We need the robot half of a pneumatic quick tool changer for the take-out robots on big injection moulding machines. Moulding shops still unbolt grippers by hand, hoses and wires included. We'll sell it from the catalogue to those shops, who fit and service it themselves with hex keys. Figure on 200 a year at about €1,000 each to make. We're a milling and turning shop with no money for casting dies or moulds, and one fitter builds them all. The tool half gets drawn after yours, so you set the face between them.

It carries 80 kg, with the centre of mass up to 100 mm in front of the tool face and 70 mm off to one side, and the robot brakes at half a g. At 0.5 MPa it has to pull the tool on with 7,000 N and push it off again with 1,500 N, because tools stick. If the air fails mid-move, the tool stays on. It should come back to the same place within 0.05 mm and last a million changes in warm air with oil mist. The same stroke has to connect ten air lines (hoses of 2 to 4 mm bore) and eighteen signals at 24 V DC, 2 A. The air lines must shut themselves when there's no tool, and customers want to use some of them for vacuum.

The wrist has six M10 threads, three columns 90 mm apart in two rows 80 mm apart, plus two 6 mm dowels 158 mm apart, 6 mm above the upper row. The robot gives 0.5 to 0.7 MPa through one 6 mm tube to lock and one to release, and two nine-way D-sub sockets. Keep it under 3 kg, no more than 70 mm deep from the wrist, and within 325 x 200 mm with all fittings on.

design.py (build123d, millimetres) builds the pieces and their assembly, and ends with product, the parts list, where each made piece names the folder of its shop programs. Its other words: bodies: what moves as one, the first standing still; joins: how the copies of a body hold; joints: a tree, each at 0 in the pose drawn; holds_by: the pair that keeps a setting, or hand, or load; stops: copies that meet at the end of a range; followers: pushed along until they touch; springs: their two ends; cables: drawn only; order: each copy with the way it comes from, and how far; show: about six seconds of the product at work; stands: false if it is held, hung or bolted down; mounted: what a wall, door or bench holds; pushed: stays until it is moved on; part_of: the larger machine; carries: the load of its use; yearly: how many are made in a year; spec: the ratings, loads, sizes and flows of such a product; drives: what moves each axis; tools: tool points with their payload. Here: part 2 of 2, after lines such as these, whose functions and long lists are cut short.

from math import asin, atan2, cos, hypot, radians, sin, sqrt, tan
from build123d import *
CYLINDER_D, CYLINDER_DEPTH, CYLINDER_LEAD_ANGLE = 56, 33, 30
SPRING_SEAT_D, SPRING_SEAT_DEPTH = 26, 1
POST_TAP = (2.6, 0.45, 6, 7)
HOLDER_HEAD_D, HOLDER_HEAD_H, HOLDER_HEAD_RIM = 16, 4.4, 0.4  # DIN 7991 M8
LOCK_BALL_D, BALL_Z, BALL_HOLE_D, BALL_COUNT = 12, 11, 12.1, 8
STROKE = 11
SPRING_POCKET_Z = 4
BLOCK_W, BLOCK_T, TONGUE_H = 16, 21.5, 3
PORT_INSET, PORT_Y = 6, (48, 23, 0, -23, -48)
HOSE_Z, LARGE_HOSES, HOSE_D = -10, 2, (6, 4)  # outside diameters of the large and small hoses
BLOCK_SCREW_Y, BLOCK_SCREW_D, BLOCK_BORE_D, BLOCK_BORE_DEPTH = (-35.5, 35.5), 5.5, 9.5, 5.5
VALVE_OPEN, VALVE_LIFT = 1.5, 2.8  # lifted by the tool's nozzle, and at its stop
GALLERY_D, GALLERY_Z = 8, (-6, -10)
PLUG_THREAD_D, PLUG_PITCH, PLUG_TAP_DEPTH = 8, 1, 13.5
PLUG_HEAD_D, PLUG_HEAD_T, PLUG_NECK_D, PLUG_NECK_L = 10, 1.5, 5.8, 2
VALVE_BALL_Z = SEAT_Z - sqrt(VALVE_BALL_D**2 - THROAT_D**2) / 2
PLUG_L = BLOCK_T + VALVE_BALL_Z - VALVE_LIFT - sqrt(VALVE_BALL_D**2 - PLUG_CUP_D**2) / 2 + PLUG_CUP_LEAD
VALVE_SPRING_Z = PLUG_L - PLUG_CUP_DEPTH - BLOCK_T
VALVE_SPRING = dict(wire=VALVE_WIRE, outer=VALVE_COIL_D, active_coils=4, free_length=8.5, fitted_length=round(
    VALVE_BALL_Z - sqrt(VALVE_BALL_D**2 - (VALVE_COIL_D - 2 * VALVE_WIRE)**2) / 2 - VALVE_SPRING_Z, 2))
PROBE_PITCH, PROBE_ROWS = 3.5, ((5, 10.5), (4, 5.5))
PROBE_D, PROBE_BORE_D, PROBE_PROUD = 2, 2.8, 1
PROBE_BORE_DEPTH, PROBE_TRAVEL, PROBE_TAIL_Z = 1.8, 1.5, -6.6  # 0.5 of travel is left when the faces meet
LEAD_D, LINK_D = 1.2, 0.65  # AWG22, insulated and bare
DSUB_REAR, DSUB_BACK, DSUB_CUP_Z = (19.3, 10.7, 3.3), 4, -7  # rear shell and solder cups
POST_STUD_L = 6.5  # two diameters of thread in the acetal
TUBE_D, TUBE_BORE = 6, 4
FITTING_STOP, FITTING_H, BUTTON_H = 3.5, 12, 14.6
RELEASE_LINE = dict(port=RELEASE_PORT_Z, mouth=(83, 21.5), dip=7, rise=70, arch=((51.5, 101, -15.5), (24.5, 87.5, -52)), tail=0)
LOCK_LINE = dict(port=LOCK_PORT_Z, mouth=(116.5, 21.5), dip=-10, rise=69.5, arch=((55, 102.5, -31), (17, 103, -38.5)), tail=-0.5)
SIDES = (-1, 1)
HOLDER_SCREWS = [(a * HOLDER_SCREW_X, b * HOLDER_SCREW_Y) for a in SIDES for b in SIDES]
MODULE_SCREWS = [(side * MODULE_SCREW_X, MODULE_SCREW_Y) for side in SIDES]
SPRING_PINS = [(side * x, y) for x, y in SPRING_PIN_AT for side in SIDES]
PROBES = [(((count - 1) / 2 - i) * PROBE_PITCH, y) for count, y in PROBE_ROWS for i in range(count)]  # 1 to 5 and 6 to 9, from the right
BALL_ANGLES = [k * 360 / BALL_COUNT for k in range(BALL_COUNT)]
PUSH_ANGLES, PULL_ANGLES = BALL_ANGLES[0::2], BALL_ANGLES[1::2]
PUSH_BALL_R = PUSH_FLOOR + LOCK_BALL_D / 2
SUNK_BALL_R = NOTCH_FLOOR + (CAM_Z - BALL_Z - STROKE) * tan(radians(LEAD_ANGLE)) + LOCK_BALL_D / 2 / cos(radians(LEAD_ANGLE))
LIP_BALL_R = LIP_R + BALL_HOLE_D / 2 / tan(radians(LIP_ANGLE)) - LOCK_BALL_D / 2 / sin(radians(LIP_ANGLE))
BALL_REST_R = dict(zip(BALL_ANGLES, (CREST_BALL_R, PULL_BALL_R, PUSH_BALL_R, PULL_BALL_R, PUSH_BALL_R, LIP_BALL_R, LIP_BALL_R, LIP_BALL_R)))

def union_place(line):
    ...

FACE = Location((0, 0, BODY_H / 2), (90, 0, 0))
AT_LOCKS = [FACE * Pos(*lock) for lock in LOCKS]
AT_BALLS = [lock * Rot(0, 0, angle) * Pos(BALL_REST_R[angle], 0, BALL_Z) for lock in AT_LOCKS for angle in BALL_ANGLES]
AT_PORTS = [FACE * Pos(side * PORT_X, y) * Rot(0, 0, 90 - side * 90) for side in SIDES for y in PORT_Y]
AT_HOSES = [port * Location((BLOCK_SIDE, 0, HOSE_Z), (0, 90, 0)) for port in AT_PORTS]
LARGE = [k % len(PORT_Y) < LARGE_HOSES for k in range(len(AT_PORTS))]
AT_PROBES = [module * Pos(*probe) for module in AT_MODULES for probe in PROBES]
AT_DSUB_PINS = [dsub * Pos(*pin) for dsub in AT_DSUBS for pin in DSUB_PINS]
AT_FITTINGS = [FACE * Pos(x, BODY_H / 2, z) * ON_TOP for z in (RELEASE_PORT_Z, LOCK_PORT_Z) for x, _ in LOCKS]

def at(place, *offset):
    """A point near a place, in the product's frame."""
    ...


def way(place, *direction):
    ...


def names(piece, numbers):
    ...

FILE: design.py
def share(piece, owner, count):
    """The copies of a piece that belong to the first or second of two like units."""
    return names(piece, range((owner - 1) * count + 1, owner * count + 1))


def put(copies, direction=None, travel=30, **more):
    return {"put": copies, **({"from": direction, "travel": travel} if direction else {}), **more}


def thread(male, d, pitch, start, end):
    return {"male": male, "d": d, "pitch": pitch, "from": [0, 0, start], "to": [0, 0, end]}


FRONT, BACK, TOP = [0, -1, 0], [0, 1, 0], [0, 0, 1]
HANDS = {1: "left", 2: "right"}
BALLS = [(n, (n - 1) // BALL_COUNT + 1, BALL_ANGLES[(n - 1) % BALL_COUNT], place) for n, place in enumerate(AT_BALLS, 1)]
PORTS, CONTACTS = list(enumerate(AT_PORTS, 1)), list(enumerate(AT_PROBES, 1))
TUBES = ["Left release tube-1", "Right release tube-1", "Left lock tube-1", "Right lock tube-1"]


def lock_steps(k):
    mine = [(n, angle, place) for n, lock, angle, place in BALLS if lock == k]
    return [
        {"group": f"piston {k}", "steps": [put([f"Piston-{k}"]), put([f"Guide dowel-{k}"], FRONT, 45), put([f"Piston seal-{k}"], BACK, 15)]},
        {"group": f"lock {k}", "steps": [
            put([f"Ball holder-{k}"]),
            put([f"Rod seal-{k}"], BACK, 15),
            *[put([f"Lock ball-{n}"], path=[way(place, -BALL_REST_R[angle], 0, 0), [0, -30, 0]]) for n, angle, place in mine],
            put([f"Cover seal-{k}"], BACK, 15),
            put([f"@piston {k}"], BACK, 45, aside={f"Lock ball-{n}": way(place, ball_range(angle)[1], 0, 0) for n, angle, place in mine if BALL_REST_R[angle] == PUSH_BALL_R})]}]


def port_steps(k):
    """Each spring is stood in its plug's cup, with grease, and goes in with the plug."""
    ports = range((k - 1) * len(PORT_Y) + 1, k * len(PORT_Y) + 1)
    return [
        *[{"group": f"plug {n}", "steps": [put([f"Valve plug-{n}"]), put([f"Plug seal-{n}"], FRONT, 12), put([f"Valve spring-{n}"], FRONT, 12)]} for n in ports],
        {"group": f"ports {k}", "steps": [
            put([f"Port block-{k}"]),
            put(names("Valve seal", ports), BACK, 25),
            put(names("Valve ball", ports), BACK, 25),
            *[put([f"@plug {n}"], BACK, 20) for n in ports],
            put(share("Large hose fitting", k, LARGE_HOSES) + share("Small hose fitting", k, len(PORT_Y) - LARGE_HOSES), [SIDES[k - 1], 0, 0], 15)]}]


def module_steps(k):
    """The D-sub comes with long leads soldered into its cups, and its rear shell is laid in the probe block's well.
    Each lead is wrapped on its probe's tail, soldered and cropped; then the housing closes over them."""
    count = len(PROBES)
    return [{"group": f"module {k}", "steps": [
        put([f"Probe block-{k}"]),
        put(share("Probe barrel", k, count) + share("Probe plunger", k, count), FRONT, 15),
        put([f"Dsub shell-{k}", f"Dsub insert-{k}", *share("Dsub pin", k, count)], TOP, 15),
        put([f"Connector housing-{k}"], BACK, 15),
        put(share("Spring pin", k, len(SPRING_PINS)), FRONT, 15),
        put(share("Dsub post", k, 2), TOP, 15)]}]


def lead(probe, pin, lower):
    """From the side of a probe's tail to its cup: a bare link in the upper row, an insulated lead between its tails from the lower."""
    z, cup = PROBE_TAIL_Z + 0.6, at(pin, 0, 0, DSUB_CUP_Z)
    start = at(probe, 0, PROBE_ROWS[0][1] - PROBE_ROWS[1][1] if lower else 0.6, z)
    heading = [round(b - a, 3) for a, b in zip(start, cup)]
    if lower:
        return {"d": LEAD_D, "finish": "white plastic", "through": [["frame", at(probe, 0, 0.6, z), TOP], ["frame", start, TOP], ["frame", cup, heading]]}
    return {"d": LINK_D, "finish": "tin", "through": [["frame", start, heading], ["frame", cup, heading]]}


def ball_range(angle):
    """From the floor of its ramp out to the lip of its hole."""
    return [round(end - BALL_REST_R[angle], 2) for end in (SUNK_BALL_R if angle in PULL_ANGLES else PUSH_BALL_R, LIP_BALL_R)]


def pistons(back):
    return {f"{hand} piston": STROKE * back for hand in HANDS.values()}


def sink(angles):
    """The tool's seats, or its ramps, press one set of balls in."""
    return {f"ball {n}": ball_range(angle)[0] for n, _, angle, _ in BALLS if angle in angles}


def mate(pressed):
    """The tool's nozzles and pads press the valves and probes."""
    return {**{f"valve {n}": VALVE_OPEN * pressed for n, _ in PORTS}, **{f"probe {n}": PROBE_PROUD * pressed for n, _ in CONTACTS}}


OLIVE = "#8f7f50 anodised aluminium"
DURALUMIN = "aluminium 7075-T6"
PROBE = {"bought": "spring contact probe 2 x 7.6, barbed, 1.5 mm travel, 1 N, 24 V 2 A, solder tail", "finish": "gold", "material": "brass"}
DSUB = {"bought": "D-sub plug DE-9 male, solder cups, 5 A"}
FITTING = {"bought": "push-in fitting, straight, tube 6, M5 with gasket, 1 MPa"}
TUBE = {"bought": "polyurethane air tube 6 x 4, 0.8 MPa, cut to length", "finish": "clear", "material": "TPU", "flexible": True, "tube": TUBE_D}
M5_STUD = [thread(True, 5, 0.8, 0, -3.5)]

product = {
    "name": "Robot-side tool changer, twin ball lock, 80 kg",
    "yearly": 200,
    "part_of": "take-out robot of a moulding machine",
    "stands": False,
    "mounted": ["Body-1"],
    "pieces": {
        "Body": {"folder": "body", "material": DURALUMIN, "finish": OLIVE},
        "Port block": {"folder": "port_block", "material": DURALUMIN, "finish": OLIVE, "threads": [
            {"male": False, "d": PLUG_THREAD_D, "pitch": PLUG_PITCH, "from": [0, y, PLUG_HEAD_T + PLUG_NECK_L - BLOCK_T], "to": [0, y, GALLERY_Z[1]]} for y in PORT_Y]},
        "Ball holder": {"folder": "ball_holder", "material": DURALUMIN, "finish": OLIVE},
        "Piston": {"folder": "piston", "material": "case-hardening steel 16MnCr5", "finish": "nickel"},
        "Locating pin": {"folder": "locating_pin", "material": "case-hardening steel 16MnCr5", "finish": "nickel"},
        "Valve plug": {"folder": "valve_plug", "material": "brass C360", "finish": "nickel",
                       "threads": [thread(True, PLUG_THREAD_D, PLUG_PITCH, PLUG_HEAD_T + PLUG_NECK_L, PLUG_L)]},
        "Lock spring": {"folder": "lock_spring", "material": "spring steel", "finish": "blackened steel"},
        "Valve spring": {"folder": "valve_spring", "material": "stainless spring steel 301", "finish": "stainless steel"},
        # The probes are soldered in their block, so that is a thermoset
        "Probe block": {"folder": "probe_block", "material": "phenolic laminate", "finish": "black plastic"},
        "Connector housing": {"folder": "connector_housing", "material": "acetal (POM)", "finish": "black plastic"},
        "Lock ball": {"bought": "BALL 12", "finish": "chrome"},
        "Valve ball": {"bought": "BALL 6.35", "finish": "chrome", "material": "stainless steel 304"},
        "Guide dowel": {"bought": "ISO2338 3x20"},
        "Block dowel": {"bought": "ISO2338 3x10"},
        # The rings are drawn round; fitted, their grooves squeeze them by 12 to 20%
        "Piston seal": {"bought": "ORING 51.5x2.5", "material": "rubber NBR"},
        "Rod seal": {"bought": "ORING 31.5x2", "material": "rubber NBR"},
        "Cover seal": {"bought": "ORING 55x1.5", "material": "rubber NBR"},
        "Valve seal": {"bought": "ORING 5.5x1.5", "material": "rubber CR"},
        "Plug seal": {"bought": "ORING 5.5x1.5", "material": "rubber CR"},
        # The wrist shakes: all three kinds of screw, and the valve plugs, go in with medium threadlocker
        "Holder screw": {"bought": "countersunk socket screw DIN 7991 M8 x 20, 10.9", "finish": "blackened steel", "material": "steel", "threads": [thread(True, 8, 1.25, -HOLDER_HEAD_H, -20)]},
        "Block screw": {"bought": "ISO4762 M5x20", "finish": "blackened steel"},
        "Module screw": {"bought": "button head socket screw ISO 7380-1 M3 x 12, 10.9", "finish": "blackened steel", "material": "steel", "threads": [thread(True, 3, 0.5, 0, -12)]},
        "Spring pin": {"bought": "coiled spring pin, light duty, ISO 8751 1.5 x 8", "finish": "stainless steel", "material": "stainless steel"},
        "Large hose fitting": {"bought": "push-in fitting, straight, for hose of 6 outside, M5 with gasket, 1 MPa", "finish": "nickel", "material": "brass", "threads": M5_STUD},
        "Small hose fitting": {"bought": "push-in fitting, straight, for hose of 4 outside, M5 with gasket, 1 MPa", "finish": "nickel", "material": "brass", "threads": M5_STUD},
        "Probe barrel": PROBE,
        "Probe plunger": PROBE,
        "Dsub shell": {**DSUB, "finish": "nickel", "material": "steel"},
        "Dsub insert": {**DSUB, "finish": "black plastic", "material": "PBT-GF30"},
        "Dsub pin": {**DSUB, "finish": "gold", "material": "brass"},
        "Dsub post": {"bought": "hexagon screw lock post M2.6 x 6.5", "finish": "nickel", "material": "brass", "threads": [thread(True, *POST_TAP[:2], 0, -POST_STUD_L)]},
        "Push-in fitting": {**FITTING, "finish": "nickel", "material": "brass", "threads": M5_STUD},
        "Release button": {**FITTING, "finish": "white plastic", "material": "acetal (POM)"},
        "Y union": {"bought": "push-in Y union, tube 6, 1 MPa", "finish": "white plastic", "material": "PBT-GF30"},
        **{tube[:-2]: TUBE for tube in TUBES},
        "Label": {"bought": "self-adhesive polyester label 18 x 9", "finish": "white plastic", "material": "PET"},
    },
    "bodies": {
        "frame": ["Body-1"],
        **{f"{hand} piston": [f"Piston-{k}", f"Guide dowel-{k}", f"Piston seal-{k}"] for k, hand in HANDS.items()},
        **{f"ball {n}": [f"Lock ball-{n}"] for n, *_ in BALLS},
        **{f"valve {n}": [f"Valve ball-{n}"] for n, _ in PORTS},
        **{f"probe {n}": [f"Probe plunger-{n}"] for n, _ in CONTACTS},
    },
    "joins": [
        ["Locating pin-1", "Body-1", "press"],
        ["Label-1", "Body-1", "glue"],
        *[[f"Guide dowel-{k}", f"Piston-{k}", "press"] for k in HANDS],
        *[[dowel, "Body-1", "press"] for k in HANDS for dowel in share("Block dowel", k, len(BLOCK_SCREW_Y))],
        *[[pin, f"{half}-{k}", "press"] for k in HANDS for pin in share("Spring pin", k, len(SPRING_PINS)) for half in ("Probe block", "Connector housing")],
        *[[barrel, f"Probe block-{k}", "press"] for k in HANDS for barrel in share("Probe barrel", k, len(PROBES))],
        # A toothed collet and a lip seal inside each fitting hold the tube, until its button is pressed
        *[[tube, f"Push-in fitting-{n}", "press"] for n, tube in enumerate(TUBES, 1)],
        *[[tube, f"Y union-{n // 2 + 1}", "press"] for n, tube in enumerate(TUBES)],
    ],
    "joints": [
        *[{"name": f"{hand} piston", "type": "slide", "on": "frame", "moves": f"{hand} piston", "at": at(AT_LOCKS[k - 1]), "axis": BACK, "range": [0, STROKE]}
          for k, hand in HANDS.items()],
        # The balls also roll, and without a tool they lie loose between cam and lip
        *[{"name": f"ball {n}", "type": "slide", "on": "frame", "moves": f"ball {n}", "at": at(place), "axis": way(place, 1, 0, 0),
           "range": ball_range(angle), "holds_by": "load"} for n, _, angle, place in BALLS],
        *[{"name": f"valve {n}", "type": "slide", "on": "frame", "moves": f"valve {n}", "at": at(place, 0, 0, VALVE_BALL_Z), "axis": BACK, "range": [0, VALVE_LIFT]}
          for n, place in PORTS],
        *[{"name": f"probe {n}", "type": "slide", "on": "frame", "moves": f"probe {n}", "at": at(place), "axis": BACK, "range": [0, PROBE_TRAVEL]}
          for n, place in CONTACTS],
    ],
    # Locking, with air at 0.5 and 0.7 MPa on a bore of 56; releasing, the ring round the rod gives 830 and 1160 N
    "drives": [{"joint": f"{hand} piston", "by": ["Body-1", f"Piston-{k}"], "rated": 1230, "peak": 1720, "speed": 50} for k, hand in HANDS.items()],
    "tools": [{"on": "Body-1", "at": at(FACE), "payload_kg": 80}],
    "stops": [
        *[{"joint": f"{hand} piston", "at": end, "between": [f"Piston-{k}", stop]} for k, hand in HANDS.items() for end, stop in ((0, f"Ball holder-{k}"), (STROKE, "Body-1"))],
        *[{"joint": f"ball {n}", "at": ball_range(angle)[1], "between": [f"Lock ball-{n}", f"Ball holder-{k}"]} for n, k, angle, _ in BALLS],
        *[{"joint": f"valve {n}", "at": end, "between": [f"Valve ball-{n}", stop]} for n, _ in PORTS
          for end, stop in ((0, f"Port block-{(n - 1) // len(PORT_Y) + 1}"), (VALVE_LIFT, f"Valve plug-{n}"))],
    ],
    # The cam drives each ball out, and the tool presses it back. The tool's 45 degree seats wedge the diagonal balls 2 mm before the
    # piston's stop; its ramps just touch the other four, which rise by 1 mm and only as the diagonal ones give way.
    # At 0.5 MPa both locks pull with 7000 N and push with 1500 N, friction included.
    "followers": [{"joint": f"ball {n}", "between": [f"Lock ball-{n}", f"Piston-{k}"], "pushed": True} for n, k, *_ in BALLS],
    "springs": [
        *[{"copy": f"Lock spring-{k}", "from": ["frame", at(AT_LOCKS[k - 1], 0, 0, -CYLINDER_DEPTH - SPRING_SEAT_DEPTH)],
           "to": [f"{hand} piston", at(AT_LOCKS[k - 1], 0, 0, SPRING_POCKET_Z)]} for k, hand in HANDS.items()],
        *[{"copy": f"Valve spring-{n}", "from": ["frame", at(place, 0, 0, VALVE_SPRING_Z)],
           "to": [f"valve {n}", at(place, 0, 0, VALVE_SPRING_Z + VALVE_SPRING["fitted_length"])]} for n, place in PORTS],
    ],
    # Supply: air at 0.5 to 0.7 MPa from the robot's valve, to the upper union to lock and to the lower one to release.
    # Signals: 2 x 9 ways of 24 V DC, 2 A from the robot's controller; pin n of each D-sub reaches probe n through one AWG22 lead.
    # The changer has no motor, sensor or stop button of its own; without air the springs keep each taper wedged with 198 N.
    "cables": [lead(probe, pin, n % len(PROBES) >= PROBE_ROWS[0][0]) for n, (probe, pin) in enumerate(zip(AT_PROBES, AT_DSUB_PINS))],
    "order": [
        put(["Body-1"]),
        put(["Locating pin-1"], FRONT, 30),
        put(names("Lock spring", HANDS), FRONT, 45),
        *[step for k in HANDS for step in (
            *lock_steps(k), put([f"@lock {k}"], FRONT, 40), put(share("Holder screw", k, len(HOLDER_SCREWS)), FRONT, 45),
            put(share("Block dowel", k, len(BLOCK_SCREW_Y)), [SIDES[k - 1], 0, 0], 15),
            *port_steps(k), put([f"@ports {k}"], [SIDES[k - 1], 0, 0], 20), put(share("Block screw", k, len(BLOCK_SCREW_Y)), [SIDES[k - 1], 0, 0], 40),
            *module_steps(k), put([f"@module {k}"], FRONT, 25), put(share("Module screw", k, len(MODULE_SCREWS)), FRONT, 25))],
        *[put([f"Push-in fitting-{n}", f"Release button-{n}"], TOP, 15) for n in range(1, len(AT_FITTINGS) + 1)],
        *[put([tube], TOP, 20) for tube in TUBES],
        *[put([f"Y union-{n}"], way(FACE * union_place(line), 0, 0, 1), 25) for n, line in enumerate((RELEASE_LINE, LOCK_LINE), 1)],
        put(["Label-1"], TOP, 10),
    ],
    "show": [
        {"move": pistons(1), "seconds": 1},  # release
        {"move": sink(PULL_ANGLES), "seconds": 0.6},  # a tool comes over the bosses
        {"move": {**pistons(0), **mate(1)}, "seconds": 1.2},  # lock: air and signals are joined
        {"move": sink(PUSH_ANGLES), "seconds": 0.4},
        {"move": {**pistons(1), **mate(0)}, "seconds": 1.2},  # release: the tool is pushed off
        {"move": sink(PULL_ANGLES), "seconds": 0.4},
        {"move": pistons(0), "seconds": 1},  # without air the springs lock again
        {"move": {f"ball {n}": 0 for n, *_ in BALLS}, "seconds": 0.4},
    ],
    "carries": [{"on": names("Ball holder", HANDS), "newtons": 785}],
    "spec": {
        "grams": 2750,
        "volts": 24,
        "loads": [{"in": "Body-1", "bar": 7}, *[{"on": holder, "newtons": 3500, "way": FRONT} for holder in names("Ball holder", HANDS)]],
        "flows": [{"of": "air", "bar": 7, "in": at(hose, 0, 0, FITTING_STOP - 1), "out": at(place, 0, 0, -1), "open": {f"valve {n}": VALVE_OPEN}, "shut": {f"valve {n}": 0},
                   "bore": 2.4 if large else 1.7} for (n, place), hose, large in zip(PORTS, AT_HOSES, LARGE) if n in (1, len(PORTS))],
    },
}
